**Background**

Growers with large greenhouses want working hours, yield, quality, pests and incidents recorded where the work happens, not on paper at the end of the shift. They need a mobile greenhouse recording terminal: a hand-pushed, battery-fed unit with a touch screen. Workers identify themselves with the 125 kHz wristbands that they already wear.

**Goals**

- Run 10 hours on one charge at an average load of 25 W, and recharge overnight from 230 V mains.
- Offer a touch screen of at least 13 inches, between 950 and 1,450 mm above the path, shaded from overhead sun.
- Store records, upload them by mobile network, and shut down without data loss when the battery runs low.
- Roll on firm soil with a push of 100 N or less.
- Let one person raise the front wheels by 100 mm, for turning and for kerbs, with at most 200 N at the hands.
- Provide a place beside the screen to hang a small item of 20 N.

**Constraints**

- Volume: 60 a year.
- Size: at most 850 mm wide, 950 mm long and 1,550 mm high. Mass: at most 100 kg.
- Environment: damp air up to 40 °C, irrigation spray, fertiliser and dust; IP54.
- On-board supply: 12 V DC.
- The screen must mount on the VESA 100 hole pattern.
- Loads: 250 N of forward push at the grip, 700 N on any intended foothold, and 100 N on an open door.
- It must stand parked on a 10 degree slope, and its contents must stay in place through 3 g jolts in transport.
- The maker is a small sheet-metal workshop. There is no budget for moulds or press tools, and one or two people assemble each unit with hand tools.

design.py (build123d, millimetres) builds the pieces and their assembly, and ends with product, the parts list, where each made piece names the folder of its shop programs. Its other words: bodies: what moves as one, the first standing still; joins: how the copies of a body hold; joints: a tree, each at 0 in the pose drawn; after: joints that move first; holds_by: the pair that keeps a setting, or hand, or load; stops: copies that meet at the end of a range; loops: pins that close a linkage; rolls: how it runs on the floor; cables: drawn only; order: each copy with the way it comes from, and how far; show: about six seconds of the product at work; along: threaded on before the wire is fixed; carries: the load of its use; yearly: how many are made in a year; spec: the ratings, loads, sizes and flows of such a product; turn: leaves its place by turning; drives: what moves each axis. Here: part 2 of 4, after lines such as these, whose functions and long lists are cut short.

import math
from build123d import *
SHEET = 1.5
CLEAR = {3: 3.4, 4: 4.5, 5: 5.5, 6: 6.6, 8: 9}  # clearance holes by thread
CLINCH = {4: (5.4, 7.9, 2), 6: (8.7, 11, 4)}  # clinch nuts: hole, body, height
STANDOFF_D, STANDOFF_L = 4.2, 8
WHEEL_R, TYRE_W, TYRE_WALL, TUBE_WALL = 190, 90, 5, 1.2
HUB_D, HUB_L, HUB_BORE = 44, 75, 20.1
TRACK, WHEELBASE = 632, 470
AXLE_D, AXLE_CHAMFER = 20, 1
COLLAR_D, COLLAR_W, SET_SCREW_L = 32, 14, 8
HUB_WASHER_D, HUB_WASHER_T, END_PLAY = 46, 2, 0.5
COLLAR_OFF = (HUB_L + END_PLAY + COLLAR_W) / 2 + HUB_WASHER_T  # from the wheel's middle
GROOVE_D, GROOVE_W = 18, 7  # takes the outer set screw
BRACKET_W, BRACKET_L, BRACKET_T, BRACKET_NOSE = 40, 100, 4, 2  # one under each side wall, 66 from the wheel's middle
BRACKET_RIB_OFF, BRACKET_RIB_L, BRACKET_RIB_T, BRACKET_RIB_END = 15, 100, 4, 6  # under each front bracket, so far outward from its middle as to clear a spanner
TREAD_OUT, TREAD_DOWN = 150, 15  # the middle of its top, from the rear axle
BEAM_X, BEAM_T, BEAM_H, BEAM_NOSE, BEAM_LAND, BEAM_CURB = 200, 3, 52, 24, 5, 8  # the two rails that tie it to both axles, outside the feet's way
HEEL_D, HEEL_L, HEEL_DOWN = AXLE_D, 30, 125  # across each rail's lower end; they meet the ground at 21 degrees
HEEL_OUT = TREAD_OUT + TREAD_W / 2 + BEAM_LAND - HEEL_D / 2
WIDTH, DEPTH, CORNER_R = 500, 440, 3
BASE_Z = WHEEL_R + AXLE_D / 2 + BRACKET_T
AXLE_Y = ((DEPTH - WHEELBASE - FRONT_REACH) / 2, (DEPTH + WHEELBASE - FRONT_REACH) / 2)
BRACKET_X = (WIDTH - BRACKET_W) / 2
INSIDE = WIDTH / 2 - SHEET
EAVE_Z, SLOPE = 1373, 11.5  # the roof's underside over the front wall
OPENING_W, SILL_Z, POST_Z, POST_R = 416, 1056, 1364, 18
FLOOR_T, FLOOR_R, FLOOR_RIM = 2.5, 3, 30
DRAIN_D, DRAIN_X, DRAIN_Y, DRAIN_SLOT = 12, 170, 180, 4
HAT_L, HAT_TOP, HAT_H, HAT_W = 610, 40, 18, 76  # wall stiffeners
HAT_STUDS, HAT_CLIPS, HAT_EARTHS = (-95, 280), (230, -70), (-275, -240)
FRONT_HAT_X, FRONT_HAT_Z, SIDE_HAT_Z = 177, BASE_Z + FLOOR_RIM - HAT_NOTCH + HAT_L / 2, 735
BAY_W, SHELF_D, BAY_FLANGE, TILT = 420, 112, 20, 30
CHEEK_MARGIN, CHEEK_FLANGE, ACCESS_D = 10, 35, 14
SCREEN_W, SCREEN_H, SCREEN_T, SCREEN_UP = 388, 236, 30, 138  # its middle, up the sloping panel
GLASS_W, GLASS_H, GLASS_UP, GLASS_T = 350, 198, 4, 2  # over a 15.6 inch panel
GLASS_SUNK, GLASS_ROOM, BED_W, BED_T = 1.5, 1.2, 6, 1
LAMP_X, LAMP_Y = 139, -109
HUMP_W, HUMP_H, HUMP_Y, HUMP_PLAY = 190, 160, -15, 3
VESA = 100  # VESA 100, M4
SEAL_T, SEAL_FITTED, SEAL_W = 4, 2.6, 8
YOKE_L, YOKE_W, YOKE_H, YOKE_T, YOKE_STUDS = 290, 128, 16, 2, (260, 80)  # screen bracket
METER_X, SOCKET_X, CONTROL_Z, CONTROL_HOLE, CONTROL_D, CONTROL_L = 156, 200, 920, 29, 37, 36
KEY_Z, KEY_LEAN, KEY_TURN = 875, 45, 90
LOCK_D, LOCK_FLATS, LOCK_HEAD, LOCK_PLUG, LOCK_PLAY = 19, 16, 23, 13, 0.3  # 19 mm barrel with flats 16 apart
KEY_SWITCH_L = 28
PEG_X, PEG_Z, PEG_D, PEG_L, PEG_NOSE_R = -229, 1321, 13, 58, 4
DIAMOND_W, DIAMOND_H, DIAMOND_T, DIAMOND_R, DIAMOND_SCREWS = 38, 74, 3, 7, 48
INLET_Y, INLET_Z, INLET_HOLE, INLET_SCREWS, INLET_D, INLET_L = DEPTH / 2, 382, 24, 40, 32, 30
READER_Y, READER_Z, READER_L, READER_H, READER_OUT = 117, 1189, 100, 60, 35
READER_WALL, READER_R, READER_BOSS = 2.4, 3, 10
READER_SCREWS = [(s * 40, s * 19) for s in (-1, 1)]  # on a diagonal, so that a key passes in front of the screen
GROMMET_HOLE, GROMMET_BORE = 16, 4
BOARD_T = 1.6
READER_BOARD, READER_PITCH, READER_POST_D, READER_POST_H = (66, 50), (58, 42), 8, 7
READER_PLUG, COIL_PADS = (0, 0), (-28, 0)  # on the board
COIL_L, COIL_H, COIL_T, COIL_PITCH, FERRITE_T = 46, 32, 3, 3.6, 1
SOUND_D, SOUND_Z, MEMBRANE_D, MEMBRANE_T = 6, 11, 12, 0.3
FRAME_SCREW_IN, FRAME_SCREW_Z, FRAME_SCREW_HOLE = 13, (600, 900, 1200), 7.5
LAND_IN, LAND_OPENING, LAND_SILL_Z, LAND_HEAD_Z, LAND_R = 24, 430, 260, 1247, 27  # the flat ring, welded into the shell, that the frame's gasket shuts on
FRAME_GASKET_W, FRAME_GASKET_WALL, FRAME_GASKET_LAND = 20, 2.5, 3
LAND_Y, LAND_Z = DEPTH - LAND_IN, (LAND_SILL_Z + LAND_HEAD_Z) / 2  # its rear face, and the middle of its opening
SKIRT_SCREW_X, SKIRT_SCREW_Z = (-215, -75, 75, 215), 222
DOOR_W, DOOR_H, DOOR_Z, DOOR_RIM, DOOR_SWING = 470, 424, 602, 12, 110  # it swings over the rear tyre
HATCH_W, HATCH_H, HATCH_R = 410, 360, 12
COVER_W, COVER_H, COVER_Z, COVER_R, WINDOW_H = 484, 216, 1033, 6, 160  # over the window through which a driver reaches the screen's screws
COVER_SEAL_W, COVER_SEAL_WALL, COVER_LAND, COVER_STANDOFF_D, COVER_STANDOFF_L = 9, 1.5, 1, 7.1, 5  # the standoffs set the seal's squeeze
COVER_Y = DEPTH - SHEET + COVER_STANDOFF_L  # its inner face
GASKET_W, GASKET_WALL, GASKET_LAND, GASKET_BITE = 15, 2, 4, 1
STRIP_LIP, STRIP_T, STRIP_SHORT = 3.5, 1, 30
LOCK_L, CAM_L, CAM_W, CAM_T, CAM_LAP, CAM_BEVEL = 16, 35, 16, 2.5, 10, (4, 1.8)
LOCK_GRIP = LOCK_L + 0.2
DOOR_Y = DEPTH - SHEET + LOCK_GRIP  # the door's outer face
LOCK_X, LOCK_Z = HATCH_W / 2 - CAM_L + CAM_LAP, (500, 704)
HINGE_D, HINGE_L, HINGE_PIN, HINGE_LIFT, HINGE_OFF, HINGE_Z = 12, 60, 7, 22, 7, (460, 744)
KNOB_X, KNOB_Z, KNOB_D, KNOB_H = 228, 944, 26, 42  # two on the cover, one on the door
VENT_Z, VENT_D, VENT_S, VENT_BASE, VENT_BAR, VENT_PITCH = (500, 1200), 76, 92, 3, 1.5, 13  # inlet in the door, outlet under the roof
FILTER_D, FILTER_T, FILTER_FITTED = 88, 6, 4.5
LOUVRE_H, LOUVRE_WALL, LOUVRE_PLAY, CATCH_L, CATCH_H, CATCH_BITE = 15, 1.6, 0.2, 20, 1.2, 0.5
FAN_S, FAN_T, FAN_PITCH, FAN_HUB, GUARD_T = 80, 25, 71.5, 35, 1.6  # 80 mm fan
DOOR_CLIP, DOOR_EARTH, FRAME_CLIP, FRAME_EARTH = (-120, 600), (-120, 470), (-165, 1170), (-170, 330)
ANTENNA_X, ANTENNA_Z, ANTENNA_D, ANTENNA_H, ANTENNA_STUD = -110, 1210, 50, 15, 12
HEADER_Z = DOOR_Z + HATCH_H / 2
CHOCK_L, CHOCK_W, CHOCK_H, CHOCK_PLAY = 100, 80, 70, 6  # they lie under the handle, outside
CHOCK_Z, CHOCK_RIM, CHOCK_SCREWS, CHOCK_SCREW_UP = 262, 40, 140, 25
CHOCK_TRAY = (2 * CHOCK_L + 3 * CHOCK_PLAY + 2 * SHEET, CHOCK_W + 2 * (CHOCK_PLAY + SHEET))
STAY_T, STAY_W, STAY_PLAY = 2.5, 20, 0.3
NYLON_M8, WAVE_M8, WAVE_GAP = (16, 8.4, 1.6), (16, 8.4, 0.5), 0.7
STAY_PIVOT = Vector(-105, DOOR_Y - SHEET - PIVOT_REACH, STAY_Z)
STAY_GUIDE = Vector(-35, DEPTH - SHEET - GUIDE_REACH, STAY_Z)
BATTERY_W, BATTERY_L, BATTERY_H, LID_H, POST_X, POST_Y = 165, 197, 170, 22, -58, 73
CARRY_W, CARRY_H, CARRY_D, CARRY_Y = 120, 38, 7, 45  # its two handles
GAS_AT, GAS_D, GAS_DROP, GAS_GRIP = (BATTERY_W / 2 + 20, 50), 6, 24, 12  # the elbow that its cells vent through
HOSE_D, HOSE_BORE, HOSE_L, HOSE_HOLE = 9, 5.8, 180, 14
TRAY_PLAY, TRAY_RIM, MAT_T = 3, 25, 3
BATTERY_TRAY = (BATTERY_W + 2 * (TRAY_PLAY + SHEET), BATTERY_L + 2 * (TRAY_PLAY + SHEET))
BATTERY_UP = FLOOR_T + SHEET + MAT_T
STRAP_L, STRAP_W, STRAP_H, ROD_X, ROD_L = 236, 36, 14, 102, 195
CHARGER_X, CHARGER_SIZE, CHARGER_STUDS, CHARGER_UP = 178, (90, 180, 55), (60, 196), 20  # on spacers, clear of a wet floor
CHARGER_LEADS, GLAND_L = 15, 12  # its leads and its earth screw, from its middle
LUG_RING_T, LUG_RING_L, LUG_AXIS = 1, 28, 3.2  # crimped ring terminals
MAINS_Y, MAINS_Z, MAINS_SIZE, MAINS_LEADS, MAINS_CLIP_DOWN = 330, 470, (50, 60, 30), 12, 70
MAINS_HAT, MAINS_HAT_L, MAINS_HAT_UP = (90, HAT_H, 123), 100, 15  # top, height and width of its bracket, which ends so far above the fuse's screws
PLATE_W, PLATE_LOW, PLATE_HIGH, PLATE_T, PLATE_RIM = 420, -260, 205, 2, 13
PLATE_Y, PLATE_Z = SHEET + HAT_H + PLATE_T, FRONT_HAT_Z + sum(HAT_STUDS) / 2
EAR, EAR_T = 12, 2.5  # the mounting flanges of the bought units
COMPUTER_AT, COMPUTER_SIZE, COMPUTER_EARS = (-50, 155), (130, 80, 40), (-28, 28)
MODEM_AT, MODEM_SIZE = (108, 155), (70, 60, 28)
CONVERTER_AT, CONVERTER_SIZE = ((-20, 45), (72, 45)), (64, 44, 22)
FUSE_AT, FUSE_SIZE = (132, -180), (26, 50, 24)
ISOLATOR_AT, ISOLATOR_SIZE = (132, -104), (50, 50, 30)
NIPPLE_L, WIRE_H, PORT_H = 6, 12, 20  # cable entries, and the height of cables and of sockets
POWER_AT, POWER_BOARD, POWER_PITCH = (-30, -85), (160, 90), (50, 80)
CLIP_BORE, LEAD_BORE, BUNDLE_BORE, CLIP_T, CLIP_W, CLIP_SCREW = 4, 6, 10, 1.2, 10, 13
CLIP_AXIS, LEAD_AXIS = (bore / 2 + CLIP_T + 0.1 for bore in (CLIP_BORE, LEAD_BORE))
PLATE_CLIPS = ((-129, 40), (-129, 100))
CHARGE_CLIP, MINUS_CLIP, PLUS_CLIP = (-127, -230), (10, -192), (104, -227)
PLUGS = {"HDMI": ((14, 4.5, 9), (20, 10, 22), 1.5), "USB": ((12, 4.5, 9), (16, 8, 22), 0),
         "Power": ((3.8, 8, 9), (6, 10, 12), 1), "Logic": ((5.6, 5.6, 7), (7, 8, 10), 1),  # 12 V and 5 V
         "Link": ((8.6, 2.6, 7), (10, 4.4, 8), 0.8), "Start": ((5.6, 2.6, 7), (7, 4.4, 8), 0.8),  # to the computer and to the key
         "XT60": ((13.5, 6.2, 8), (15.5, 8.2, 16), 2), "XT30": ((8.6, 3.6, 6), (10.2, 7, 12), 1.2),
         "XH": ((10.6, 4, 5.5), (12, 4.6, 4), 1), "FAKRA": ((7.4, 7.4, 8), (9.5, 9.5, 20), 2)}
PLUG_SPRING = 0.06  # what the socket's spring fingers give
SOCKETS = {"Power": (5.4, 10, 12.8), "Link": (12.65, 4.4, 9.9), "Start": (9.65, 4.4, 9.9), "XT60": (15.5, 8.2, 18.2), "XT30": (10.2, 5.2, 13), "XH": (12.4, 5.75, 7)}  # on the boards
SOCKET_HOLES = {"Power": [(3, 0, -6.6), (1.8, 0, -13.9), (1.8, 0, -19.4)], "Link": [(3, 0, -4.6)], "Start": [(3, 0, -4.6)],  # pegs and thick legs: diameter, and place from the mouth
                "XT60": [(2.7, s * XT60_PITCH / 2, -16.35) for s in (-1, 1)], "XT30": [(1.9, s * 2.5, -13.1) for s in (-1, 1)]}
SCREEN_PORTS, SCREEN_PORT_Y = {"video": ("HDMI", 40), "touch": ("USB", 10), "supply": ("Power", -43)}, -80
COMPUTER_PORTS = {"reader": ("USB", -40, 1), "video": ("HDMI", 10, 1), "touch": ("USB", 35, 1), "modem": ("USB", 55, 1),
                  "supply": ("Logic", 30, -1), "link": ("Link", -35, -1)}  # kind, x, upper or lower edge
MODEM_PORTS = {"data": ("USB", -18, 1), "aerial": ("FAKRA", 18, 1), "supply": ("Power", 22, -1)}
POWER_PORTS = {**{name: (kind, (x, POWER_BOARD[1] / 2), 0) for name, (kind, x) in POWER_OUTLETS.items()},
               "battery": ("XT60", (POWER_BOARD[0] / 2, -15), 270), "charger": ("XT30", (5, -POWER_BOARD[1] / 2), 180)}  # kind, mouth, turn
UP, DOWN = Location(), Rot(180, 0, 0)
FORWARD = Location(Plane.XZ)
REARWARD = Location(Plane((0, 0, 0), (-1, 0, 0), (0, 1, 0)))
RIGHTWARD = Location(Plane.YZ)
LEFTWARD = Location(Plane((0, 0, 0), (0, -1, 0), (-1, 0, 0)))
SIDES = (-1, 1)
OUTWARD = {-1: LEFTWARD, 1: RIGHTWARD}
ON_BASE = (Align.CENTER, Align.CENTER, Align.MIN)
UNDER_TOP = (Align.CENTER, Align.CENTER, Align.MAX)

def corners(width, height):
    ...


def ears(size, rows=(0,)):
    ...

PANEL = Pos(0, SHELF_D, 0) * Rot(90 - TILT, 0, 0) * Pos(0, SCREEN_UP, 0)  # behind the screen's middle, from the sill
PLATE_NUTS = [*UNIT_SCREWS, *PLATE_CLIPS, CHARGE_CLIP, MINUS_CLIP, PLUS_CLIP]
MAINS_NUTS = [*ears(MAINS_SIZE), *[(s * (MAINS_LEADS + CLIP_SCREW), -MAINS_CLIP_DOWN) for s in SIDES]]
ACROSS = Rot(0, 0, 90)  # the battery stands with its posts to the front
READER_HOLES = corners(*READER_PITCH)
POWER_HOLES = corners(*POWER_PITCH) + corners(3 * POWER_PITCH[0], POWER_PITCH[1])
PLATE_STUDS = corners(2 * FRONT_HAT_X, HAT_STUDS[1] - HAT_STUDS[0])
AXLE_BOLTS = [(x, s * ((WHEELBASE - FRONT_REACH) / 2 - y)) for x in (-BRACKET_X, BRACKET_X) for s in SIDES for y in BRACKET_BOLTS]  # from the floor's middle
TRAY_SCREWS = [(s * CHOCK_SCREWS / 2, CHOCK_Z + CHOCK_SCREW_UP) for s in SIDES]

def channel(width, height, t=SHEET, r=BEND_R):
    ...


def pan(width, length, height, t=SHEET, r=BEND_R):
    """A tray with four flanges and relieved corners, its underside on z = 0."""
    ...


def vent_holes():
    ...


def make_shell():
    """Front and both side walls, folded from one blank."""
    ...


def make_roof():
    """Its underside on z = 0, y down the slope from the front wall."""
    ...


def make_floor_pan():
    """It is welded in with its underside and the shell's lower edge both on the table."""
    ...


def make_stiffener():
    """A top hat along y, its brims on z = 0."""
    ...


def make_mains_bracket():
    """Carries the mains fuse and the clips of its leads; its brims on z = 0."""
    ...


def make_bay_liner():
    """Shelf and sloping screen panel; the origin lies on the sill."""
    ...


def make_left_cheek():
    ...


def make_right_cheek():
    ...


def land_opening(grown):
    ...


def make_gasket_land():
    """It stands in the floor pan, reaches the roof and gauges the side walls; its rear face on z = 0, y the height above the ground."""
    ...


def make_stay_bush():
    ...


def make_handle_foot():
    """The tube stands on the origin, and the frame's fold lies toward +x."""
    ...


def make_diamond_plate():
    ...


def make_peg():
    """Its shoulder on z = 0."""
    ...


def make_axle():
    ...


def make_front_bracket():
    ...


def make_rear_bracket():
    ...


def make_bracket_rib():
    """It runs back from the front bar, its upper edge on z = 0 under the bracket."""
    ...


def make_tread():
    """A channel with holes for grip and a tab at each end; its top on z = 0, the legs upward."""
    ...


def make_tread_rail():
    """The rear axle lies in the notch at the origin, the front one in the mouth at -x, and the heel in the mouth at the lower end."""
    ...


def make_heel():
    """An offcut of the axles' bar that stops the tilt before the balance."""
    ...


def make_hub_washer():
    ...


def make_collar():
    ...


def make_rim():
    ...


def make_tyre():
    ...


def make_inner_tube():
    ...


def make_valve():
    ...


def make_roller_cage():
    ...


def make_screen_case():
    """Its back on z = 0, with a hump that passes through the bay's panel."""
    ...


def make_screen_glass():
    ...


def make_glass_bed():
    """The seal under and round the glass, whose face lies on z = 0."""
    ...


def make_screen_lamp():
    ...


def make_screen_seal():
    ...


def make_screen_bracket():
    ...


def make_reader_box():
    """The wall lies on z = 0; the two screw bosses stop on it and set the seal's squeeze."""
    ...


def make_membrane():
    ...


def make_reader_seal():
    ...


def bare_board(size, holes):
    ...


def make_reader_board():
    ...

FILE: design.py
def make_power_board():
    with BuildPart() as board:
        add(bare_board(POWER_BOARD, POWER_HOLES))
        for kind, mouth, turn in POWER_PORTS.values():
            for diameter, x, y in SOCKET_HOLES[kind]:
                with Locations(Pos(*mouth) * Rot(0, 0, turn) * Pos(x, y)):
                    Hole(diameter / 2)
    return board.part


def make_reader_coil():
    with BuildPart() as coil:
        with BuildSketch():
            RectangleRounded(COIL_L, COIL_H, 8)
            RectangleRounded(COIL_L - 6, COIL_H - 6, 5, mode=Mode.SUBTRACT)
        extrude(amount=COIL_T)
    return coil.part


def make_coil_ferrite():
    """Keeps the coil's field off the board's copper and the steel wall."""
    with BuildPart() as ferrite:
        Box(COIL_L + 4, COIL_H + 4, FERRITE_T, align=UNDER_TOP)
    return ferrite.part


# Panel fittings; each seats on z = 0 with its body at -z

def control_body():
    with BuildPart(mode=Mode.PRIVATE) as body:
        Cylinder(CONTROL_D / 2, 3, align=ON_BASE)
        fillet(body.edges().group_by(Axis.Z)[-1], 1.5)
        Cylinder(28 / 2, CONTROL_L, align=UNDER_TOP)
        with Locations((0, 0, -CONTROL_L)):
            Cylinder(4, NIPPLE_L, align=UNDER_TOP)  # its lead is potted in
    return body.part


def make_voltmeter():
    with BuildPart() as meter:
        add(control_body())
        with Locations((0, 0, 3)):
            Box(21, 9, 1, align=UNDER_TOP, mode=Mode.SUBTRACT)
    return meter.part


def make_voltmeter_display():
    with BuildPart() as display:
        Box(21, 9, 1, align=UNDER_TOP)
    return display.part


def make_usb_socket():
    with BuildPart() as socket:
        add(control_body())
        with Locations((0, 0, 3)):
            Hole(11, 2.5)  # the cap's seat
        with Locations((0, 4.5, 3), (0, -4.5, 3)):
            Box(12.5, 5.1, 10, align=UNDER_TOP, mode=Mode.SUBTRACT)
    return socket.part


def make_socket_cap():
    with BuildPart() as cap:
        with Locations((0, 0, 3)):
            Cylinder(CONTROL_D / 2 + 0.5, 7, align=ON_BASE)
            Cylinder(11, 2.4, align=UNDER_TOP)
        fillet(cap.edges().group_by(Axis.Z)[-1], 3)
        with BuildSketch(Plane.XY.offset(3)):
            with Locations((0, CONTROL_D / 2 + 1)):
                RectangleRounded(9, 13, 3)  # the strap that it hangs by
            with Locations((0, -CONTROL_D / 2)):
                RectangleRounded(12, 7, 3)  # the finger tab
        extrude(amount=4)
    return cap.part


def panel_nut(thread, flats, height):
    with BuildPart() as nut:
        with BuildSketch():
            RegularPolygon(flats / 2, 6, major_radius=False, rotation=30)
            Circle(thread / 2, mode=Mode.SUBTRACT)
        extrude(amount=height)
    return nut.part


def make_control_nut():
    return panel_nut(28, 33, 6)


def make_lock_nut():
    return panel_nut(LOCK_D, 22, 3)


def make_antenna_nut():
    return panel_nut(ANTENNA_STUD, 17, 4)


def lock_barrel(length, bore):
    with BuildPart() as barrel:
        Cylinder(LOCK_D / 2, length, align=UNDER_TOP)
        Box(LOCK_D, LOCK_FLATS, 2 * length, mode=Mode.INTERSECT)
        Cylinder(LOCK_HEAD / 2, 3, align=ON_BASE)
        chamfer(barrel.edges().group_by(Axis.Z)[-1], 1)
        with Locations((0, 0, 3)):
            Hole(LOCK_PLUG / 2 + 0.05, bore + 3)
    return barrel.part


def make_key_switch():
    with BuildPart() as switch:
        add(lock_barrel(KEY_SWITCH_L, 18.1))
        with Locations((0, 0, -KEY_SWITCH_L)):
            Cylinder(4, NIPPLE_L, align=UNDER_TOP)  # its lead is potted in
    return switch.part


def make_key_plug():
    """The turning plug with the key's blade in it."""
    with BuildPart() as plug:
        with Locations((0, 0, 3)):
            Cylinder(LOCK_PLUG / 2, 21, align=UNDER_TOP)
            Box(2, 8, 9, align=ON_BASE)
    return plug.part


def make_key_head():
    with BuildPart() as head:
        with BuildSketch(Plane.YZ) as outline:
            Polygon((-9, 12), (9, 12), (19, 24), (15, 40), (-15, 40), (-19, 24), align=None)
            fillet(outline.vertices(), 6)
            with Locations((0, 34)):
                Circle(2.5, mode=Mode.SUBTRACT)
        extrude(amount=3.5, both=True)
        fillet(head.edges().filter_by(Plane.YZ), 1.2)
    return head.part


def make_lock_barrel():
    return lock_barrel(LOCK_L, LOCK_L)


def make_lock_cam():
    """Plug and cam, locked toward -x; the cam's bevel draws in a door that the hand has pushed to."""
    with BuildPart() as cam:
        with BuildSketch(Plane.XY.offset(-LOCK_GRIP)):
            with Locations(((CAM_W / 2 - CAM_L) / 2, 0)):
                RectangleRounded(CAM_L + CAM_W / 2, CAM_W, 6)
        extrude(amount=-CAM_T)
        chamfer(cam.edges().group_by(Axis.Z)[-1], *CAM_BEVEL, reference=cam.faces().sort_by(Axis.Z)[-1])
        with Locations((0, 0, 3)):
            Cylinder(LOCK_PLUG / 2, LOCK_GRIP + CAM_T + 3, align=UNDER_TOP)
            Box(2.3, 7.8, 30, mode=Mode.SUBTRACT)
        with BuildSketch(Plane.XY.offset(-LOCK_GRIP - CAM_T)):
            RegularPolygon(4, 6, major_radius=False)
        extrude(amount=-3.5)
    return cam.part


def make_inlet():
    with BuildPart() as inlet:
        with BuildSketch():
            Polygon((0, -INLET_SCREWS / 2 - 1), (INLET_D / 2 - 6, 0), (0, INLET_SCREWS / 2 + 1), (6 - INLET_D / 2, 0), align=None)
            offset(amount=5)
            Circle(INLET_D / 2)
            with GridLocations(0, INLET_SCREWS, 1, 2):
                Circle(CLEAR[3] / 2, mode=Mode.SUBTRACT)
        extrude(amount=2.5)
        Cylinder(INLET_HOLE / 2 - 0.2, INLET_L, align=UNDER_TOP)
        with Locations((0, 0, 2.5)):
            Hole(INLET_HOLE / 2 - 2, 18)
        with Locations((0, 0, -15.5)):
            with PolarLocations(5, 3, start_angle=90):
                Cylinder(1.25, 13, align=ON_BASE)
    return inlet.part


def make_inlet_cap():
    with BuildPart() as cap:
        with Locations((0, 0, 2.5)):
            Cylinder(INLET_D / 2 - 1, 6, align=ON_BASE)
            fillet(cap.edges().group_by(Axis.Z)[-1], 3)
            Cylinder(INLET_HOLE / 2 - 2, 4, align=UNDER_TOP)
    return cap.part


def make_antenna():
    with BuildPart() as antenna:
        Cylinder(ANTENNA_D / 2, ANTENNA_H, align=ON_BASE)
        fillet(antenna.edges().group_by(Axis.Z)[-1], 7)
        Cylinder(ANTENNA_STUD / 2, 14, align=UNDER_TOP)
    return antenna.part


def make_knob():
    with BuildPart() as knob:
        with BuildSketch(Plane.XZ) as half:
            Polygon((0, 0), (9, 0), (7, 12), (7, KNOB_H - 22), (KNOB_D / 2, KNOB_H - 16), (KNOB_D / 2, KNOB_H), (0, KNOB_H), align=None)
            fillet(half.vertices().group_by(Axis.X)[-1], 6)
        revolve(axis=Axis.Z)
        Hole(5 / 2, 14)
    return knob.part


def make_grommet(hole, bore, panel):
    with BuildPart() as grommet:
        Cylinder(hole / 2, panel, align=UNDER_TOP)
        Cylinder(hole / 2 + 2, 1.5, align=ON_BASE)
        with Locations((0, 0, -panel)):
            Cone(bore / 2 + 2, hole / 2 + 0.6, 6, align=UNDER_TOP)
        Hole(bore / 2)
    return grommet.part


def make_drain():
    """A duckbill that lets water out and nothing in; slots through its flange take the floor's last water."""
    with BuildPart() as drain:
        Cylinder(DRAIN_D / 2 + 2, 1, align=ON_BASE)
        Cylinder(DRAIN_D / 2, FLOOR_T, align=UNDER_TOP)
        with Locations((0, 0, -FLOOR_T)):
            Cone(3.5, DRAIN_D / 2 + 0.6, 8, align=UNDER_TOP)
        with Locations((0, 0, 1)):
            Hole(3, FLOOR_T + 6)
            with PolarLocations(0, 2, angular_range=180):
                Box(2 * DRAIN_D, DRAIN_SLOT, 2, align=UNDER_TOP, mode=Mode.SUBTRACT)
        Box(5, 0.3, 24, mode=Mode.SUBTRACT)
    return drain.part


def make_blanking_plug():
    with BuildPart() as plug:
        Cylinder(ACCESS_D / 2 + 2, 1.5, align=ON_BASE)
        Cylinder(ACCESS_D / 2, SHEET, align=UNDER_TOP)
        with Locations((0, 0, -SHEET)):
            Cone(ACCESS_D / 2 - 0.5, ACCESS_D / 2 + 0.6, 2.5, align=UNDER_TOP)
        with Locations((0, 0, -SHEET - 2.5)):
            Hole(ACCESS_D / 2 - 1.5, SHEET + 2.5)
    return plug.part


# Door fittings

def hinge_half(side, rib):
    """Half a bullet hinge along z, with its welding rib turned to that angle."""
    with BuildPart() as half:
        with BuildSketch(Plane.XY.offset(side * 0.02)):
            Circle(HINGE_D / 2)
        extrude(amount=side * HINGE_L / 2)
        fillet(half.edges().filter_by(GeomType.CIRCLE).sort_by(lambda e: side * e.center().Z)[-1], 4)
        with Locations(Rot(0, 0, rib) * Pos(HINGE_OFF / 2, 0, side * (HINGE_L / 4 - 1))):
            Box(HINGE_OFF, 4, HINGE_L / 2 - 6)
    return half.part


def make_hinge_pin_half():
    with BuildPart() as half:
        add(hinge_half(-1, -90))
        with Locations((0, 0, -1)):
            Cylinder(HINGE_PIN / 2, HINGE_LIFT + 1, align=ON_BASE)
        chamfer(half.edges().filter_by(GeomType.CIRCLE).sort_by(Axis.Z)[-1], 1)
    return half.part


def make_hinge_socket_half():
    with BuildPart() as half:
        add(hinge_half(1, 0))
        Hole(HINGE_PIN / 2 + 0.1, HINGE_LIFT + 1)
    return half.part


def hatch(grown):
    with BuildSketch(mode=Mode.PRIVATE) as outline:
        RectangleRounded(HATCH_W + 2 * grown, HATCH_H + 2 * grown, HATCH_R + grown)
    return outline.sketch


def hollow_gasket(opening, land, width, wall, height):
    """One closed ring, so far outside the opening's edge."""
    with BuildPart() as gasket:
        for inset, mode in ((0, Mode.ADD), (wall, Mode.SUBTRACT)):
            with BuildSketch(Plane.XY.offset(inset)):
                add(opening(land + width - inset))
                add(opening(land + inset), mode=Mode.SUBTRACT)
            extrude(amount=height - 2 * inset, mode=mode)
    return gasket.part


def make_door_gasket():
    """A hollow bulb 18 high, drawn as the shut door flattens it to 13"""
    return hollow_gasket(hatch, GASKET_LAND, GASKET_W, GASKET_WALL, DOOR_Y - SHEET - DEPTH + GASKET_BITE)


def make_frame_gasket():
    """Dry, and stuck to the frame only; a hollow bulb 30 high, drawn as the land flattens it to 22.5"""
    return hollow_gasket(land_opening, FRAME_GASKET_LAND, FRAME_GASKET_W, FRAME_GASKET_WALL, LAND_IN - SHEET + GASKET_BITE)


def make_edge_strip():
    """Guards the hatch's sill and its hinge side, where the door's leads pass; the frame's outer face on z = 0."""
    with BuildPart() as strip:
        with BuildSketch(Plane.XY.offset(-STRIP_T)):
            add(hatch(STRIP_LIP))
            add(hatch(-STRIP_T), mode=Mode.SUBTRACT)
            with Locations((-STRIP_SHORT, -STRIP_SHORT)):
                Rectangle(HATCH_W, HATCH_H, mode=Mode.INTERSECT)
        extrude(amount=SHEET + 2 * STRIP_T)
        with BuildSketch():
            add(hatch(2 * STRIP_LIP))
            add(hatch(0), mode=Mode.SUBTRACT)
        extrude(amount=SHEET, mode=Mode.SUBTRACT)
    return strip.part


def window(grown):
    with BuildSketch(mode=Mode.PRIVATE) as outline:
        RectangleRounded(HATCH_W + 2 * grown, WINDOW_H + 2 * grown, HATCH_R + grown)
    return outline.sketch


def make_cover_seal():
    """A hollow bulb 5.5 high, soft enough for the flat cover, drawn as the cover flattens it to 3.5"""
    return hollow_gasket(window, COVER_LAND, COVER_SEAL_W, COVER_SEAL_WALL, COVER_Y - DEPTH + GASKET_BITE)


def catches(length):
    """A bead at each side of a vent, with a ramp of 30 degrees both ways."""
    with BuildPart(mode=Mode.PRIVATE) as beads:
        with BuildSketch(Plane.XZ):
            Polygon((VENT_S / 2 + LOUVRE_PLAY, 0), (VENT_S / 2 + LOUVRE_PLAY, 2 * CATCH_H), (VENT_S / 2 - CATCH_BITE, CATCH_H), align=None)
            mirror(about=Plane.YZ)
        extrude(amount=length / 2, both=True)
    return beads.part


def make_vent():
    """The base that stays screwed on, with a grid that backs the mat."""
    with BuildPart() as vent:
        with BuildSketch():
            RectangleRounded(VENT_S, VENT_S, 6)
            add(vent_holes(), mode=Mode.SUBTRACT)
            for turn in (0, 90):
                with Locations(*[Rot(0, 0, turn) * Pos(0, VENT_PITCH * k) for k in range(-2, 3)]):
                    Rectangle(VENT_D + 2, VENT_BAR)
        extrude(amount=VENT_BASE)
        add(catches(CATCH_L + 2), mode=Mode.SUBTRACT)
    return vent.part


def make_vent_louvre():
    """It squeezes the mat onto the grid, and pulls off by hand."""
    inside, seat = VENT_S + 2 * LOUVRE_PLAY, VENT_BASE + FILTER_FITTED
    with BuildPart() as louvre:
        with BuildSketch():
            RectangleRounded(inside + 2 * LOUVRE_WALL, inside + 2 * LOUVRE_WALL, 6 + LOUVRE_PLAY + LOUVRE_WALL)
            Circle(VENT_D / 2, mode=Mode.SUBTRACT)
        extrude(amount=LOUVRE_H)
        chamfer(louvre.faces().sort_by(Axis.Z)[-1].outer_wire().edges(), 2)
        with BuildSketch():
            RectangleRounded(inside, inside, 6 + LOUVRE_PLAY)
        extrude(amount=seat, mode=Mode.SUBTRACT)
        with Locations(*[Pos(0, 9 * k, (seat + LOUVRE_H) / 2) * Rot(45, 0, 0) for k in range(-3, 4)]):
            Box(VENT_D + 2, 1.4, 9)  # blades that shed water
        add(catches(CATCH_L))
    return louvre.part


def make_filter_mat():
    with BuildPart() as mat:
        Cylinder(FILTER_D / 2, FILTER_T, align=ON_BASE)
    return mat.part


def make_fan_frame():
    """It blows out through z = 0."""
    with BuildPart() as frame:
        with BuildSketch(Plane.XY, Plane.XY.offset(FAN_T - 4)):
            RectangleRounded(FAN_S, FAN_S, 3.5)
        extrude(amount=4)
        Cylinder(FAN_S / 2 - 0.2, FAN_T, align=ON_BASE)
        Hole(VENT_D / 2)
        with Locations(*corners(FAN_PITCH, FAN_PITCH)):
            Cylinder(3.6, FAN_T, align=ON_BASE)
            Hole(4.3 / 2)
        Cylinder(FAN_HUB / 2, 3, align=ON_BASE)
        with PolarLocations(0, 2, angular_range=180):
            Box(VENT_D + 2, 4, 3, align=ON_BASE)
        Cylinder(FAN_HUB / 2 - 4, 18, align=ON_BASE)  # the motor's stator
    return frame.part


def make_fan_rotor():
    with BuildPart() as rotor:
        with Locations((0, 0, 3.4)):
            Cylinder(FAN_HUB / 2, FAN_T - 4, align=ON_BASE)
        with PolarLocations(FAN_HUB / 2 + 7, 7):
            with Locations(Pos(0, 0, 14) * Rot(50, 0, 0)):
                Box(23, 20, 1.2)  # flat blades
        Hole(FAN_HUB / 2 - 3.95, 18.1)
    return rotor.part


def make_fan_guard():
    with BuildPart() as guard:
        with BuildSketch():
            for radius in range(38, 0, -8):
                Circle(radius)
                Circle(radius - GUARD_T, mode=Mode.SUBTRACT)
            for angle in (45, -45):
                Rectangle(FAN_PITCH * math.sqrt(2), GUARD_T, rotation=angle)
            with Locations(*corners(FAN_PITCH, FAN_PITCH)):
                Circle(4.2)
                Circle(CLEAR[4] / 2, mode=Mode.SUBTRACT)
        extrude(amount=GUARD_T)
    return guard.part


# Battery and electronics

def make_battery_tray():
    with BuildPart() as tray:
        add(pan(*BATTERY_TRAY, TRAY_RIM))
    return tray.part


def make_battery_mat():
    with BuildPart() as mat:
        with BuildSketch():
            RectangleRounded(BATTERY_W, BATTERY_L, 6)
        extrude(amount=MAT_T)
    return mat.part


def make_battery_strap():
    with BuildPart() as strap:
        with BuildSketch(Plane.YZ):
            add(channel(STRAP_W, STRAP_H))
        extrude(amount=STRAP_L / 2, both=True)
        fillet(strap.edges().filter_by(Axis.Y).group_by(Axis.Z)[-1], 3)
        with GridLocations(2 * ROD_X, 0, 2, 1):
            Hole(CLEAR[6] / 2)
    return strap.part


def make_post_boot():
    """Pushed over the plus post; the lead leaves along +x."""
    with BuildPart() as boot:
        with Locations((0, 0, -4)):
            Cylinder(10, 14, align=ON_BASE)
        fillet(boot.edges().group_by(Axis.Z)[-1], 2)
        with Locations((0, 0, -1)):
            Box(LUG_RING_L, 10, 9.5, align=(Align.MIN, Align.CENTER, Align.MIN))
        with Locations((0, 0, -4)):
            Cylinder(7.8, 11.5, align=ON_BASE, mode=Mode.SUBTRACT)
            Box(LUG_RING_L, 7, 11, align=(Align.MIN, Align.CENTER, Align.MIN), mode=Mode.SUBTRACT)
    return boot.part


def make_chock_tray():
    with BuildPart() as tray:
        add(pan(*CHOCK_TRAY, CHOCK_RIM))
        with GridLocations(CHOCK_L + CHOCK_PLAY, CHOCK_W / 2, 2, 2):
            Hole(DRAIN_D / 2)
        with Locations(*[Pos(x, -CHOCK_TRAY[1] / 2, CHOCK_SCREW_UP) * FORWARD for x, _ in TRAY_SCREWS]):
            Hole(CLINCH[6][0] / 2, SHEET)
    return tray.part


def make_chock():
    with BuildPart() as chock:
        with BuildSketch(Plane.YZ):
            with BuildLine():
                Polyline((CHOCK_L / 2, 6), (CHOCK_L / 2, 0), (-CHOCK_L / 2, 0), (-CHOCK_L / 2, CHOCK_H), (12 - CHOCK_L / 2, CHOCK_H))
                RadiusArc((12 - CHOCK_L / 2, CHOCK_H), (CHOCK_L / 2, 6), -WHEEL_R)
            make_face()
        extrude(amount=CHOCK_W / 2, both=True)
    return chock.part


def make_battery():
    elbow = BATTERY_H - LID_H / 2
    with BuildPart() as battery:
        with BuildSketch():
            RectangleRounded(BATTERY_W - 3, BATTERY_L - 3, 6)
        extrude(amount=BATTERY_H - LID_H)
        with BuildSketch(Plane.XY.offset(BATTERY_H)):
            RectangleRounded(BATTERY_W, BATTERY_L, 7)
        extrude(amount=-LID_H)
        with Locations(*[(POST_X, s * POST_Y, BATTERY_H + 4) for s in SIDES]):
            Cylinder(8, 4, align=UNDER_TOP)
            Hole(6 / 2, 14)
        for y in (-CARRY_Y, CARRY_Y):
            with BuildLine(Plane.XZ.offset(-y)) as bow:
                FilletPolyline((-CARRY_W / 2, elbow), (-CARRY_W / 2, BATTERY_H + CARRY_H), (CARRY_W / 2, BATTERY_H + CARRY_H), (CARRY_W / 2, elbow), radius=20)
            with BuildSketch(Plane((-CARRY_W / 2, y, elbow))):
                Circle(CARRY_D / 2)
            sweep(path=bow.wire())
        with BuildLine(Plane.XZ.offset(-GAS_AT[1])) as way:
            FilletPolyline((BATTERY_W / 2, elbow), (GAS_AT[0], elbow), (GAS_AT[0], elbow - GAS_DROP), radius=GAS_D)
        with BuildSketch(Plane((BATTERY_W / 2, GAS_AT[1], elbow), z_dir=(1, 0, 0))):
            Circle(GAS_D / 2)
            Circle(GAS_D / 2 - 1, mode=Mode.SUBTRACT)
        sweep(path=way.wire())
    return battery.part


def make_electronics_plate():
    """Its face on z = 0, the flanges toward the wall."""
    with BuildPart() as plate:
        with BuildSketch(Plane.XZ.offset(-PLATE_HIGH)):
            add(channel(PLATE_W, PLATE_RIM, PLATE_T), rotation=180)
        extrude(amount=PLATE_HIGH - PLATE_LOW)
        with Locations(*PLATE_STUDS):
            Hole(CLEAR[6] / 2)  # M5 studs, with play for the welded stiffeners
        with Locations(*PLATE_NUTS):
            Hole(CLINCH[4][0] / 2)
        with Locations(POWER_AT):
            with Locations(*POWER_HOLES):
                Hole(STANDOFF_D / 2)
    return plate.part


def port_place(size, x, edge):
    """On the upper or lower edge of a unit, z pointing out of the socket."""
    return Pos(x, edge * size[1] / 2, PORT_H) * Rot(-90 * edge, 0, 0)


def unit(size, rows=(0,), ports=(), fins=0, nipples=()):
    """A bought case on z = 0 with a mounting flange at each side, its sockets, fins and cable entries."""
    width, length, height = size
    with BuildPart() as case:
        with BuildSketch():
            RectangleRounded(width, length, 3)
        extrude(amount=height)
        with BuildSketch():
            RectangleRounded(width + 2 * EAR, 2 * max(rows) + 16, 3)
            with Locations(*ears(size, rows)):
                Circle(CLEAR[4] / 2, mode=Mode.SUBTRACT)
        extrude(amount=EAR_T)
        if fins:
            with Locations((0, 0, height)):
                with GridLocations((width - 14) / (fins - 1), 0, fins, 1):
                    Box(4, length, 12, mode=Mode.SUBTRACT)
        for kind, x, edge in ports:
            with Locations(port_place(size, x, edge)):
                add(plug_nose(kind), mode=Mode.SUBTRACT)
        for x, edge, z in nipples:
            with Locations(Pos(x, edge * length / 2, z) * Rot(-90 * edge, 0, 0)):
                Cylinder(4, NIPPLE_L, align=ON_BASE)
    return case.part


def make_computer():
    return unit(COMPUTER_SIZE, COMPUTER_EARS, COMPUTER_PORTS.values(), fins=15)


def make_modem():
    return unit(MODEM_SIZE, ports=MODEM_PORTS.values())


def make_converter():
    return unit(CONVERTER_SIZE, fins=7, nipples=[(0, s, WIRE_H) for s in SIDES])


def make_fuse_holder():
    return unit(FUSE_SIZE, nipples=[(0, s, WIRE_H) for s in SIDES])


def make_mains_fuse():
    return unit(MAINS_SIZE, nipples=[(s * MAINS_LEADS, -1, LEAD_AXIS) for s in SIDES])


def make_isolator():
    width, length, height = ISOLATOR_SIZE
    with BuildPart() as isolator:
        with BuildSketch():
            RectangleRounded(width, length, 6)
        extrude(amount=height)
        with BuildSketch():
            RectangleRounded(width, length + 2 * EAR, 3)
            with Locations(*[(y, x) for x, y in ears(ISOLATOR_SIZE, (16,))]):
                Circle(CLEAR[4] / 2, mode=Mode.SUBTRACT)
        extrude(amount=EAR_T)
        with Locations(Pos(0, -length / 2, WIRE_H) * FORWARD, Pos(-width / 2, 0, WIRE_H) * LEFTWARD):
            Cylinder(4, NIPPLE_L, align=ON_BASE)
        with Locations((0, 0, height)):
            Hole(6.05, 16)
        with Locations((0, 0, height - 16)):
            Cylinder(9.05, 4, align=ON_BASE, mode=Mode.SUBTRACT)
    return isolator.part


def make_isolator_knob():
    with BuildPart() as knob:
        Cylinder(6, 15.9, align=UNDER_TOP)
        with Locations((0, 0, -15.9)):
            Cylinder(9, 3.8, align=ON_BASE)  # the contact disc
        with Locations((0, 0, 0.1)):
            Cylinder(19, 4, align=ON_BASE)
        Cylinder(6, 2, align=ON_BASE)
        with BuildSketch(Plane.XY.offset(4)):
            SlotOverall(42, 10, rotation=90)
        extrude(amount=12)
    return knob.part


def make_charger():
    width, length, height = CHARGER_SIZE
    with BuildPart() as charger:
        Box(width, length, height, align=ON_BASE)
        fillet(charger.edges().filter_by(Axis.Y).group_by(Axis.Z)[-1], 4)
        with Locations((0, 0, height)):
            with GridLocations(9, 0, 9, 1):
                Box(5, length, 12, mode=Mode.SUBTRACT)
        with BuildSketch():
            RectangleRounded(width - 10, CHARGER_STUDS[1] + 16, 4)
            with Locations(*corners(*CHARGER_STUDS)):
                Circle(CLEAR[5] / 2, mode=Mode.SUBTRACT)
        extrude(amount=EAR_T)
        with Locations(Pos(-CHARGER_LEADS, -length / 2, height / 2) * FORWARD, Pos(CHARGER_LEADS, length / 2, height / 2) * REARWARD):
            Cylinder(7, GLAND_L, align=ON_BASE)  # 12 V at the front, mains at the rear
        with Locations(Pos(CHARGER_LEADS, -length / 2, height / 2) * FORWARD):
            Hole(5 / 2, 12)  # M5 for the earth screw, in a bare patch
    return charger.part


def plug_nose(kind, spring=0, short=0):
    """It enters along -z."""
    (width, height, length), _, key = PLUGS[kind]
    with BuildPart(mode=Mode.PRIVATE) as nose:
        Box(width, height + spring, length - short, align=UNDER_TOP)
        if key:
            chamfer(nose.edges().filter_by(Axis.Z).group_by(Axis.Y)[-1].sort_by(Axis.X)[-1], key + spring)
    return nose.part


def make_plug(kind):
    width, height, length = PLUGS[kind][1]
    with BuildPart() as plug:
        with BuildSketch():
            RectangleRounded(width, height, min(2, height / 4))
        extrude(amount=length)
        add(plug_nose(kind, PLUG_SPRING, 0.5))
    return plug.part


def make_board_socket(kind):
    """Its mouth on z = 0; legs and latch are left out"""
    with BuildPart() as socket:
        Box(*SOCKETS[kind], align=UNDER_TOP)
        add(plug_nose(kind), mode=Mode.SUBTRACT)
    return socket.part

def make_ring_terminal(stud):
    """The wire leaves along +x."""
    with BuildPart() as terminal:
        with BuildSketch():
            Circle(stud)
            Rectangle(LUG_RING_L - 12, 5, align=(Align.MIN, Align.CENTER))
            Circle(stud / 2 + 0.2, mode=Mode.SUBTRACT)
        extrude(amount=LUG_RING_T)
        with Locations(Pos(LUG_RING_L, 0, LUG_AXIS) * RIGHTWARD):
            Cylinder(LUG_AXIS, 14, align=UNDER_TOP)
    return terminal.part


def make_cable_clip(bore):
    """A P-clip; the origin lies under its screw, and the cables run along y at -x."""
    with BuildPart() as clip:
        with BuildSketch(Plane.XZ):
            with Locations((-CLIP_SCREW, 0)):
                Rectangle(CLIP_SCREW + 5, 2 * CLIP_T, align=Align.MIN)
            with Locations((-CLIP_SCREW, CLIP_AXIS + (bore - CLIP_BORE) / 2)):
                Circle(bore / 2 + CLIP_T)
                Circle(bore / 2, mode=Mode.SUBTRACT)
        extrude(amount=CLIP_W / 2, both=True)
        Hole(CLEAR[4] / 2)
    return clip.part


# Standard fasteners

def make_round_head_screw(thread, length, head, height, socket):
    with BuildPart() as screw:
        with BuildSketch(Plane.XZ):
            with BuildLine():
                Polyline((head / 4, height), (0, height), (0, -length), (thread / 2 - 0.4, -length), (thread / 2, 0.4 - length), (thread / 2, 0), (head / 2, 0), (head / 2, height / 5))
                RadiusArc((head / 2, height / 5), (head / 4, height), -head * 0.6)
            make_face()
        revolve(axis=Axis.Z)
        with BuildSketch(Plane.XY.offset(height)):
            RegularPolygon(socket / 2, 6, major_radius=False)
        extrude(amount=-height * 0.6, mode=Mode.SUBTRACT)
    return screw.part


def make_button_screw(thread, length):
    return make_round_head_screw(thread, length, *{3: (5.7, 1.65, 2), 4: (7.6, 2.2, 2.5), 5: (9.5, 2.75, 3), 6: (10.5, 3.3, 4)}[thread])


HEXAGON = {3: (5.5, 2, 4), 4: (7, 2.8, 5), 5: (8, 3.5, 6.2), 6: (10, 4, 7), 8: (13, 5.3, 9.2)}  # across flats, bolt head, lock nut


def make_hex_bolt(thread, length):
    flats, head, _ = HEXAGON[thread]
    with BuildPart() as bolt:
        Cylinder(thread / 2, length, align=UNDER_TOP)
        chamfer(bolt.edges().group_by(Axis.Z)[0], 0.6)
        with BuildSketch():
            RegularPolygon(flats / 2, 6, major_radius=False)
        extrude(amount=head)
    return bolt.part


def make_insert_nut(thread):
    flats, _, height = HEXAGON[thread]
    with BuildPart() as nut:
        with BuildSketch():
            RegularPolygon(flats / 2, 6, major_radius=False)
        extrude(amount=0.72 * height)
        Cylinder(0.46 * flats, height, align=ON_BASE)
        Hole(thread / 2)
    return nut.part


def make_ring(outer, bore, height):
    with BuildPart() as ring:
        Cylinder(outer / 2, height, align=ON_BASE)
        Hole(bore / 2)
    return ring.part


def make_clinch_nut(thread):
    shank, body, height = CLINCH[thread]
    with BuildPart() as nut:
        Cylinder(body / 2, height, align=ON_BASE)
        Cylinder(shank / 2, 0.9, align=UNDER_TOP)
        Hole(thread / 2)
    return nut.part


def make_stud(thread, length):
    with BuildPart() as stud:
        Cylinder(thread / 2, length, align=ON_BASE)
        chamfer(stud.edges().group_by(Axis.Z)[-1], 0.5)
    return stud.part


def make_rod(thread, length):
    with BuildPart() as rod:
        Cylinder(thread / 2, length, align=UNDER_TOP)
        chamfer(rod.edges().filter_by(GeomType.CIRCLE), 0.5)
    return rod.part


def make_set_screw():
    with BuildPart() as screw:
        add(make_rod(6, SET_SCREW_L))
        with BuildSketch():
            RegularPolygon(1.5, 6, major_radius=False)
        extrude(amount=-3, mode=Mode.SUBTRACT)
    return screw.part


def make_heat_insert(thread, length):
    with BuildPart() as insert:
        Cylinder((thread + 1) / 2, length, align=UNDER_TOP)
        Hole(thread / 2)
    return insert.part


# Places
FLOOR = Pos(0, DEPTH / 2, BASE_Z)
BATTERY = FLOOR * ACROSS * Pos(0, 0, BATTERY_UP)
CHARGER = FLOOR * Pos(CHARGER_X, 0, FLOOR_T + CHARGER_UP)
MAINS_WALL = Pos(INSIDE, MAINS_Y, MAINS_Z) * LEFTWARD
MAINS = MAINS_WALL * Pos(0, 0, MAINS_HAT[1])
SILL = Pos(0, 0, SILL_Z)
SCREEN = SILL * PANEL * Pos(0, 0, SEAL_FITTED)
YOKE = SILL * PANEL * Pos(0, 0, -SHEET) * DOWN
READER = Pos(WIDTH / 2, READER_Y, READER_Z) * RIGHTWARD
READER_CARD = READER * Pos(0, 0, READER_OUT - READER_WALL - READER_POST_H) * Rot(0, 180, 0)
INLET = Pos(WIDTH / 2, INLET_Y, INLET_Z) * RIGHTWARD
METER, SOCKET, KEY, PEG = (Pos(x, 0, z) * FORWARD for x, z in ((METER_X, CONTROL_Z), (SOCKET_X, CONTROL_Z), (SOCKET_X, KEY_Z), (PEG_X, PEG_Z)))
PLATE = Pos(0, PLATE_Y, PLATE_Z) * REARWARD
POWER = PLATE * Pos(*POWER_AT, STANDOFF_L - PLATE_T)
COMPUTER, MODEM, ISOLATOR = (PLATE * Pos(*at) for at in (COMPUTER_AT, MODEM_AT, ISOLATOR_AT))
FRONT_HATS = [Pos(s * FRONT_HAT_X, SHEET, FRONT_HAT_Z) * REARWARD for s in SIDES]
SIDE_HATS = [Pos(s * INSIDE, DEPTH / 2, SIDE_HAT_Z) * OUTWARD[-s] for s in SIDES]
WALL_CLIPS = [*[SIDE_HATS[0] * Pos(0, y, HAT_H) for y in HAT_CLIPS], SIDE_HATS[1] * Pos(0, HAT_CLIPS[0], HAT_H)]
BUNDLE_CLIPS = [PLATE * Pos(*at) for at in PLATE_CLIPS]
LEAD_CLIPS = [PLATE * Pos(*at) * Rot(0, 0, turn) for at, turn in ((CHARGE_CLIP, 0), (MINUS_CLIP, 90), (PLUS_CLIP, 90))]
MAINS_CLIPS = [MAINS * Pos(*at) * Rot(0, 0, turn) for at, turn in zip(MAINS_NUTS[2:], (180, 0))]
HEADER = Pos(0, DEPTH - SHEET, HEADER_Z)
COVER = Pos(0, COVER_Y, COVER_Z) * REARWARD
CHOCKS = Pos(0, DEPTH + CHOCK_TRAY[1] / 2, CHOCK_Z)
STAY_SEATS = [Pos(STAY_GUIDE) * DOWN * Pos(0, 0, -STAY_T / 2), Pos(STAY_PIVOT) * Pos(0, 0, -STAY_T / 2)]  # under the spacer, and on the door's rail
STAY_ANGLE = math.degrees(math.atan2((STAY_GUIDE - STAY_PIVOT).Y, (STAY_GUIDE - STAY_PIVOT).X))
POSTS = [BATTERY * Pos(POST_X, -s * POST_Y, BATTERY_H + 4) * Rot(0, 0, 180) for s in SIDES]  # plus, minus
PORTS = {  # kind of plug, the socket's mouth, and the piece that has it
    **{f"screen {name}": (kind, SCREEN * Pos(x, SCREEN_PORT_Y, -SEAL_FITTED - SHEET) * DOWN, "Screen case-1") for name, (kind, x) in SCREEN_PORTS.items()},
    **{f"computer {name}": (kind, COMPUTER * port_place(COMPUTER_SIZE, x, edge), "Computer-1") for name, (kind, x, edge) in COMPUTER_PORTS.items()},
    **{f"modem {name}": (kind, MODEM * port_place(MODEM_SIZE, x, edge), "Modem-1") for name, (kind, x, edge) in MODEM_PORTS.items()},
    **{f"board {name}": (kind, POWER * Pos(*at, BOARD_T + SOCKETS[kind][1] / 2) * Rot(0, 0, turn) * Rot(-90, 0, 0), "Power board-1") for name, (kind, at, turn) in POWER_PORTS.items()},
    "reader": ("XH", READER_CARD * Pos(*READER_PLUG, BOARD_T + SOCKETS["XH"][2]) * Rot(0, 0, 90), "Reader board-1")}
BOARD_PORTS = {name: port for name, port in PORTS.items() if port[2].endswith("board-1")}
WHEEL_NAMES = ("front left", "front right", "rear left", "rear right")
HUBS = [Pos(s * TRACK / 2, y, WHEEL_R) * OUTWARD[s] for y in AXLE_Y for s in SIDES]
WHEELS = [hub * Rot(0, 0, valve) for hub, valve in zip(HUBS, (180, 232, 60, 165))]
COLLARS = [hub * Pos(0, 0, s * COLLAR_OFF) * Rot(0, 0, turn) for s in SIDES for hub, turn in zip(HUBS, (225, -45, 225, -45))]  # the inner four, then the outer four


def outside_door(x, z):
    return Pos(x, DOOR_Y, z) * REARWARD


def inside_door(x, z):
    return Pos(x, DOOR_Y - SHEET, z) * FORWARD


def inside_frame(x, z):
    return Pos(x, DEPTH - SHEET, z) * FORWARD


def behind(place, t=SHEET):
    """On the far face of the sheet that a piece sits on, pointing the other way."""
    return place * Pos(0, 0, -t) * DOWN


def mouths(kind, ports=PORTS):
    return [place for own, place, _ in ports.values() if own == kind]


VENTS = [outside_door(0, VENT_Z[0]), Pos(0, DEPTH, VENT_Z[1]) * REARWARD]
FAN = inside_door(0, VENT_Z[0]) * Pos(0, 0, FAN_T) * DOWN
KNOBS = [outside_door(LOCK_X, DOOR_Z), *[COVER * Pos(s * KNOB_X, KNOB_Z - COVER_Z, SHEET) for s in SIDES]]
EARTHS = [*[hat * Pos(0, y, HAT_H) * Rot(0, 0, turn) for hat, turns in zip(SIDE_HATS, ((0, 0), (0, 180))) for y, turn in zip(HAT_EARTHS, turns)],
          inside_frame(*FRAME_EARTH) * Rot(0, 0, 90), inside_door(*DOOR_EARTH) * Rot(0, 0, 90),
          CHARGER * Pos(CHARGER_LEADS, -CHARGER_SIZE[1] / 2, CHARGER_SIZE[2] / 2) * FORWARD * Rot(0, 0, 90)]  # studs, and last the charger's screw
BACK_CLIPS = [inside_frame(*FRAME_CLIP) * Rot(0, 0, -90), inside_door(*DOOR_CLIP) * Rot(0, 0, -90)]
WASHERS = {5: (10, 5.3, 1), 8: (16, 8.4, 1.6)}
WAVE_M6, SERRATED_M5, SPACER_M5 = (12, 6.4, 0.5), (10, 5.3, 0.6), (10, 5.3, CHARGER_UP)


if __name__ == "__main__":
    tyre, rim, tube, valve, rollers = make_tyre(), make_rim(), make_inner_tube(), make_valve(), make_roller_cage()
    axle, collar, hub_washer, set_screw = make_axle(), make_collar(), make_hub_washer(), make_set_screw()
    front_bracket, rear_bracket, bracket_rib = make_front_bracket(), make_rear_bracket(), make_bracket_rib()
    hat, foot, bush, rail, knob = make_stiffener(), make_handle_foot(), make_stay_bush(), make_tread_rail(), make_knob()
    vent, louvre, mat, heel = make_vent(), make_vent_louvre(), make_filter_mat(), make_heel()
    barrel, cam, barrel_nut, control_nut = make_lock_barrel(), make_lock_cam(), make_lock_nut(), make_control_nut()
    pin_half, socket_half, converter, blank = make_hinge_pin_half(), make_hinge_socket_half(), make_converter(), make_blanking_plug()
    clip, bundle_clip, lead_clip = make_cable_clip(CLIP_BORE), make_cable_clip(BUNDLE_BORE), make_cable_clip(LEAD_BORE)
    drain, chock, nylon, stay_wave, post_wave = make_drain(), make_chock(), make_ring(*NYLON_M8), make_ring(*WAVE_M8), make_ring(*WAVE_M6)
    serrated, spacer, cover_standoff = make_ring(*SERRATED_M5), make_ring(*SPACER_M5), make_ring(COVER_STANDOFF_D, 4, COVER_STANDOFF_L)
    plug, socket = {kind: make_plug(kind) for kind in PLUGS}, {kind: make_board_socket(kind) for kind in SOCKETS}
    screw = {size: make_button_screw(*size) for size in ((3, 6), (3, 10), (4, 8), (4, 10), (4, 12), (4, 25), (4, 40), (5, 10), (6, 8), (6, 10))}
    nut = {thread: make_insert_nut(thread) for thread in HEXAGON}
    clinch = {thread: make_clinch_nut(thread) for thread in CLINCH}
    washer = {thread: make_ring(*sizes) for thread, sizes in WASHERS.items()}
    stud, long_stud = {4: make_stud(4, 12), 5: make_stud(5, 12)}, make_stud(5, 35)
    axle_bolt, post_bolt, rod, standoff = make_hex_bolt(8, 20), make_hex_bolt(6, 12), make_rod(6, ROD_L), make_ring(STANDOFF_D, 3, STANDOFF_L)
    terminal = {thread: make_ring_terminal(thread) for thread in (5, 6)}
    insert = {3: make_heat_insert(3, 4), 4: make_heat_insert(4, 6)}
    frame_screws = [Pos(s * WIDTH / 2, DEPTH - FRAME_SCREW_IN, z) * OUTWARD[s] for s in SIDES for z in FRAME_SCREW_Z]
    skirt_screws = [Pos(x, DEPTH, SKIRT_SCREW_Z) * REARWARD for x in SKIRT_SCREW_X]
    peg_screws = [PEG * Pos(0, s * DIAMOND_SCREWS / 2, DIAMOND_T) for s in SIDES]
    inlet_screws = [INLET * Pos(0, s * INLET_SCREWS / 2, 2.5) for s in SIDES]
    fan_screws, vent_screws = ([place * Pos(x, y, VENT_BASE) for x, y in corners(FAN_PITCH, FAN_PITCH)] for place in VENTS)
    rods = [FLOOR * ACROSS * Pos(s * ROD_X, 0, 0) for s in SIDES]
    charger_studs = [FLOOR * Pos(CHARGER_X + x, y, 0) for x, y in corners(*CHARGER_STUDS)]
    assembly = Compound(children=[
        Pos(0, 0, BASE_Z) * make_shell(),  # Shell-1
        Pos(0, 0, EAVE_Z) * Rot(-SLOPE, 0, 0) * make_roof(),  # Roof-1
        FLOOR * make_floor_pan(),  # Floor pan-1
        *[FLOOR * Pos(x, y, FLOOR_T) * drain for x, y in corners(2 * DRAIN_X, 2 * DRAIN_Y)],  # Drain
        *[place * hat for place in FRONT_HATS + SIDE_HATS],  # Stiffener
        SILL * make_bay_liner(),  # Bay liner-1
        SILL * Pos(-BAY_W / 2, 0, 0) * make_left_cheek(),  # Left cheek-1
        SILL * Pos(BAY_W / 2, 0, 0) * make_right_cheek(),  # Right cheek-1
        Pos(0, LAND_Y, 0) * FORWARD * make_gasket_land(),  # Gasket land-1
        PEG * make_diamond_plate(),  # Diamond plate-1
        PEG * Pos(0, 0, DIAMOND_T) * make_peg(),  # Peg-1
        *[place * screw[4, 10] for place in peg_screws],  # Peg screw
        *[behind(place, DIAMOND_T + 2 * SHEET) * clinch[4] for place in peg_screws],  # Peg clinch nut

        *[Pos(0, y, WHEEL_R) * RIGHTWARD * axle for y in AXLE_Y],  # Axle
        *[Pos(s * BRACKET_X, AXLE_Y[0], BASE_Z - BRACKET_T) * front_bracket for s in SIDES],  # Front bracket
        *[Pos(s * BRACKET_X, AXLE_Y[1], BASE_Z - BRACKET_T) * Rot(0, 0, 180) * rear_bracket for s in SIDES],  # Rear bracket
        *[Pos(s * (BRACKET_X + BRACKET_RIB_OFF), AXLE_Y[0], BASE_Z - BRACKET_T) * bracket_rib for s in SIDES],  # Bracket rib
        *[Pos(s * BEAM_X, AXLE_Y[1], WHEEL_R) * RIGHTWARD * rail for s in SIDES],  # Tread rail
        *[Pos(s * BEAM_X, AXLE_Y[1] + HEEL_OUT, WHEEL_R - HEEL_DOWN) * RIGHTWARD * heel for s in SIDES],  # Heel
        Pos(0, AXLE_Y[1] + TREAD_OUT, WHEEL_R - TREAD_DOWN) * DOWN * make_tread(),  # Tread-1
        *[FLOOR * Pos(x, y, -BRACKET_T) * DOWN * axle_bolt for x, y in AXLE_BOLTS],  # Axle bolt
        *[FLOOR * Pos(x, y, FLOOR_T) * washer[8] for x, y in AXLE_BOLTS],  # Axle bolt washer
        *[FLOOR * Pos(x, y, FLOOR_T + WASHERS[8][2]) * nut[8] for x, y in AXLE_BOLTS],  # Axle bolt nut
        *[place * rim for place in WHEELS],  # Rim
        *[place * tyre for place in WHEELS],  # Tyre
        *[place * tube for place in WHEELS],  # Inner tube
        *[place * valve for place in WHEELS],  # Tyre valve
        *[place * rollers for place in WHEELS],  # Roller cage
        *[hub * Pos(0, 0, s * (HUB_L + END_PLAY + HUB_WASHER_T) / 2) * hub_washer for s in SIDES for hub in HUBS],  # Hub washer
        *[place * collar for place in COLLARS],  # Collar
        *[place * Pos((AXLE_D if k < 4 else GROOVE_D) / 2 + SET_SCREW_L, 0, 0) * RIGHTWARD * set_screw for k, place in enumerate(COLLARS)],  # Set screw

        SCREEN * make_screen_case(),  # Screen case-1
        SCREEN * Pos(0, GLASS_UP, SCREEN_T - GLASS_SUNK) * make_screen_glass(),  # Screen glass-1
        SCREEN * Pos(0, GLASS_UP, SCREEN_T - GLASS_SUNK) * make_glass_bed(),  # Glass bed-1
        SCREEN * Pos(LAMP_X, LAMP_Y, SCREEN_T + 1) * make_screen_lamp(),  # Screen lamp-1
        SILL * PANEL * Pos(0, HUMP_Y, 0) * make_screen_seal(),  # Screen seal-1
        YOKE * make_screen_bracket(),  # Screen bracket-1
        *[YOKE * Pos(x, y, -SHEET) * stud[4] for x, y in corners(*YOKE_STUDS)],  # Bay stud
        *[YOKE * Pos(x, y, YOKE_T) * nut[4] for x, y in corners(*YOKE_STUDS)],  # Bay stud nut
        *[YOKE * Pos(x, y, YOKE_T) * screw[4, 8] for x, y in corners(VESA, VESA)],  # Screen screw

        READER * make_reader_box(),  # Reader box-1
        READER * Pos(0, READER_WALL - READER_H / 2, SOUND_Z) * REARWARD * make_membrane(),  # Sound membrane-1
        READER * make_reader_seal(),  # Reader seal-1
        READER_CARD * make_reader_board(),  # Reader board-1
        READER * Pos(0, 0, READER_OUT - READER_WALL - COIL_T) * make_reader_coil(),  # Reader coil-1
        READER * Pos(0, 0, READER_OUT - READER_WALL - COIL_T) * make_coil_ferrite(),  # Coil ferrite-1
        *[READER_CARD * Pos(x, y, 0) * insert[3] for x, y in READER_HOLES],  # Board insert
        *[READER_CARD * Pos(x, y, BOARD_T) * screw[3, 6] for x, y in READER_HOLES],  # Reader board screw
        *[READER * Pos(*at) * DOWN * insert[4] for at in READER_SCREWS],  # Box insert
        *[behind(READER * Pos(*at)) * screw[4, 8] for at in READER_SCREWS],  # Reader screw
        READER * make_grommet(GROMMET_HOLE, GROMMET_BORE, SHEET),  # Grommet-1
        *[Pos(BAY_W / 2, READER_Y + y, READER_Z + z) * LEFTWARD * blank for y, z in READER_SCREWS],  # Blanking plug

        METER * make_voltmeter(),  # Voltmeter-1
        METER * Pos(0, 0, 3) * make_voltmeter_display(),  # Voltmeter display-1
        behind(METER) * control_nut,  # Voltmeter nut-1
        SOCKET * make_usb_socket(),  # USB socket-1
        SOCKET * make_socket_cap(),  # Socket cap-1
        behind(SOCKET) * control_nut,  # Socket nut-1
        KEY * make_key_switch(),  # Key switch-1
        KEY * Rot(0, 0, -KEY_LEAN) * make_key_plug(),  # Key plug-1
        KEY * Rot(0, 0, -KEY_LEAN) * make_key_head(),  # Key head-1
        behind(KEY) * barrel_nut,  # Key switch nut-1
        INLET * make_inlet(),  # Mains inlet-1
        INLET * make_inlet_cap(),  # Inlet cap-1
        *[place * screw[3, 10] for place in inlet_screws],  # Inlet screw
        *[behind(place, 2.5 + SHEET) * nut[3] for place in inlet_screws],  # Inlet nut
        MAINS_WALL * make_mains_bracket(),  # Mains bracket-1
        *[behind(MAINS * Pos(*at)) * clinch[4] for at in MAINS_NUTS],  # Mains clinch nut
        MAINS * make_mains_fuse(),  # Mains fuse-1
        *[MAINS * Pos(*at, t) * screw[4, 8] for at, t in zip(MAINS_NUTS, (EAR_T, EAR_T, 2 * CLIP_T, 2 * CLIP_T))],  # Mains screw

        BATTERY * Pos(0, 0, -MAT_T - SHEET) * make_battery_tray(),  # Battery tray-1
        BATTERY * Pos(0, 0, -MAT_T) * make_battery_mat(),  # Battery mat-1
        BATTERY * make_battery(),  # Battery-1
        BATTERY * Pos(0, 0, BATTERY_H) * make_battery_strap(),  # Battery strap-1
        BATTERY * Pos(*GAS_AT, BATTERY_H - LID_H / 2 - GAS_DROP + GAS_GRIP) * DOWN * make_ring(HOSE_D, HOSE_BORE, HOSE_L),  # Gas hose-1
        FLOOR * ACROSS * Pos(*GAS_AT, FLOOR_T) * make_grommet(HOSE_HOLE, HOSE_D, FLOOR_T),  # Hose grommet-1
        *[place * DOWN * clinch[6] for place in rods],  # Rod clinch nut
        *[place * Pos(0, 0, ROD_L - CLINCH[6][2]) * rod for place in rods],  # Strap rod
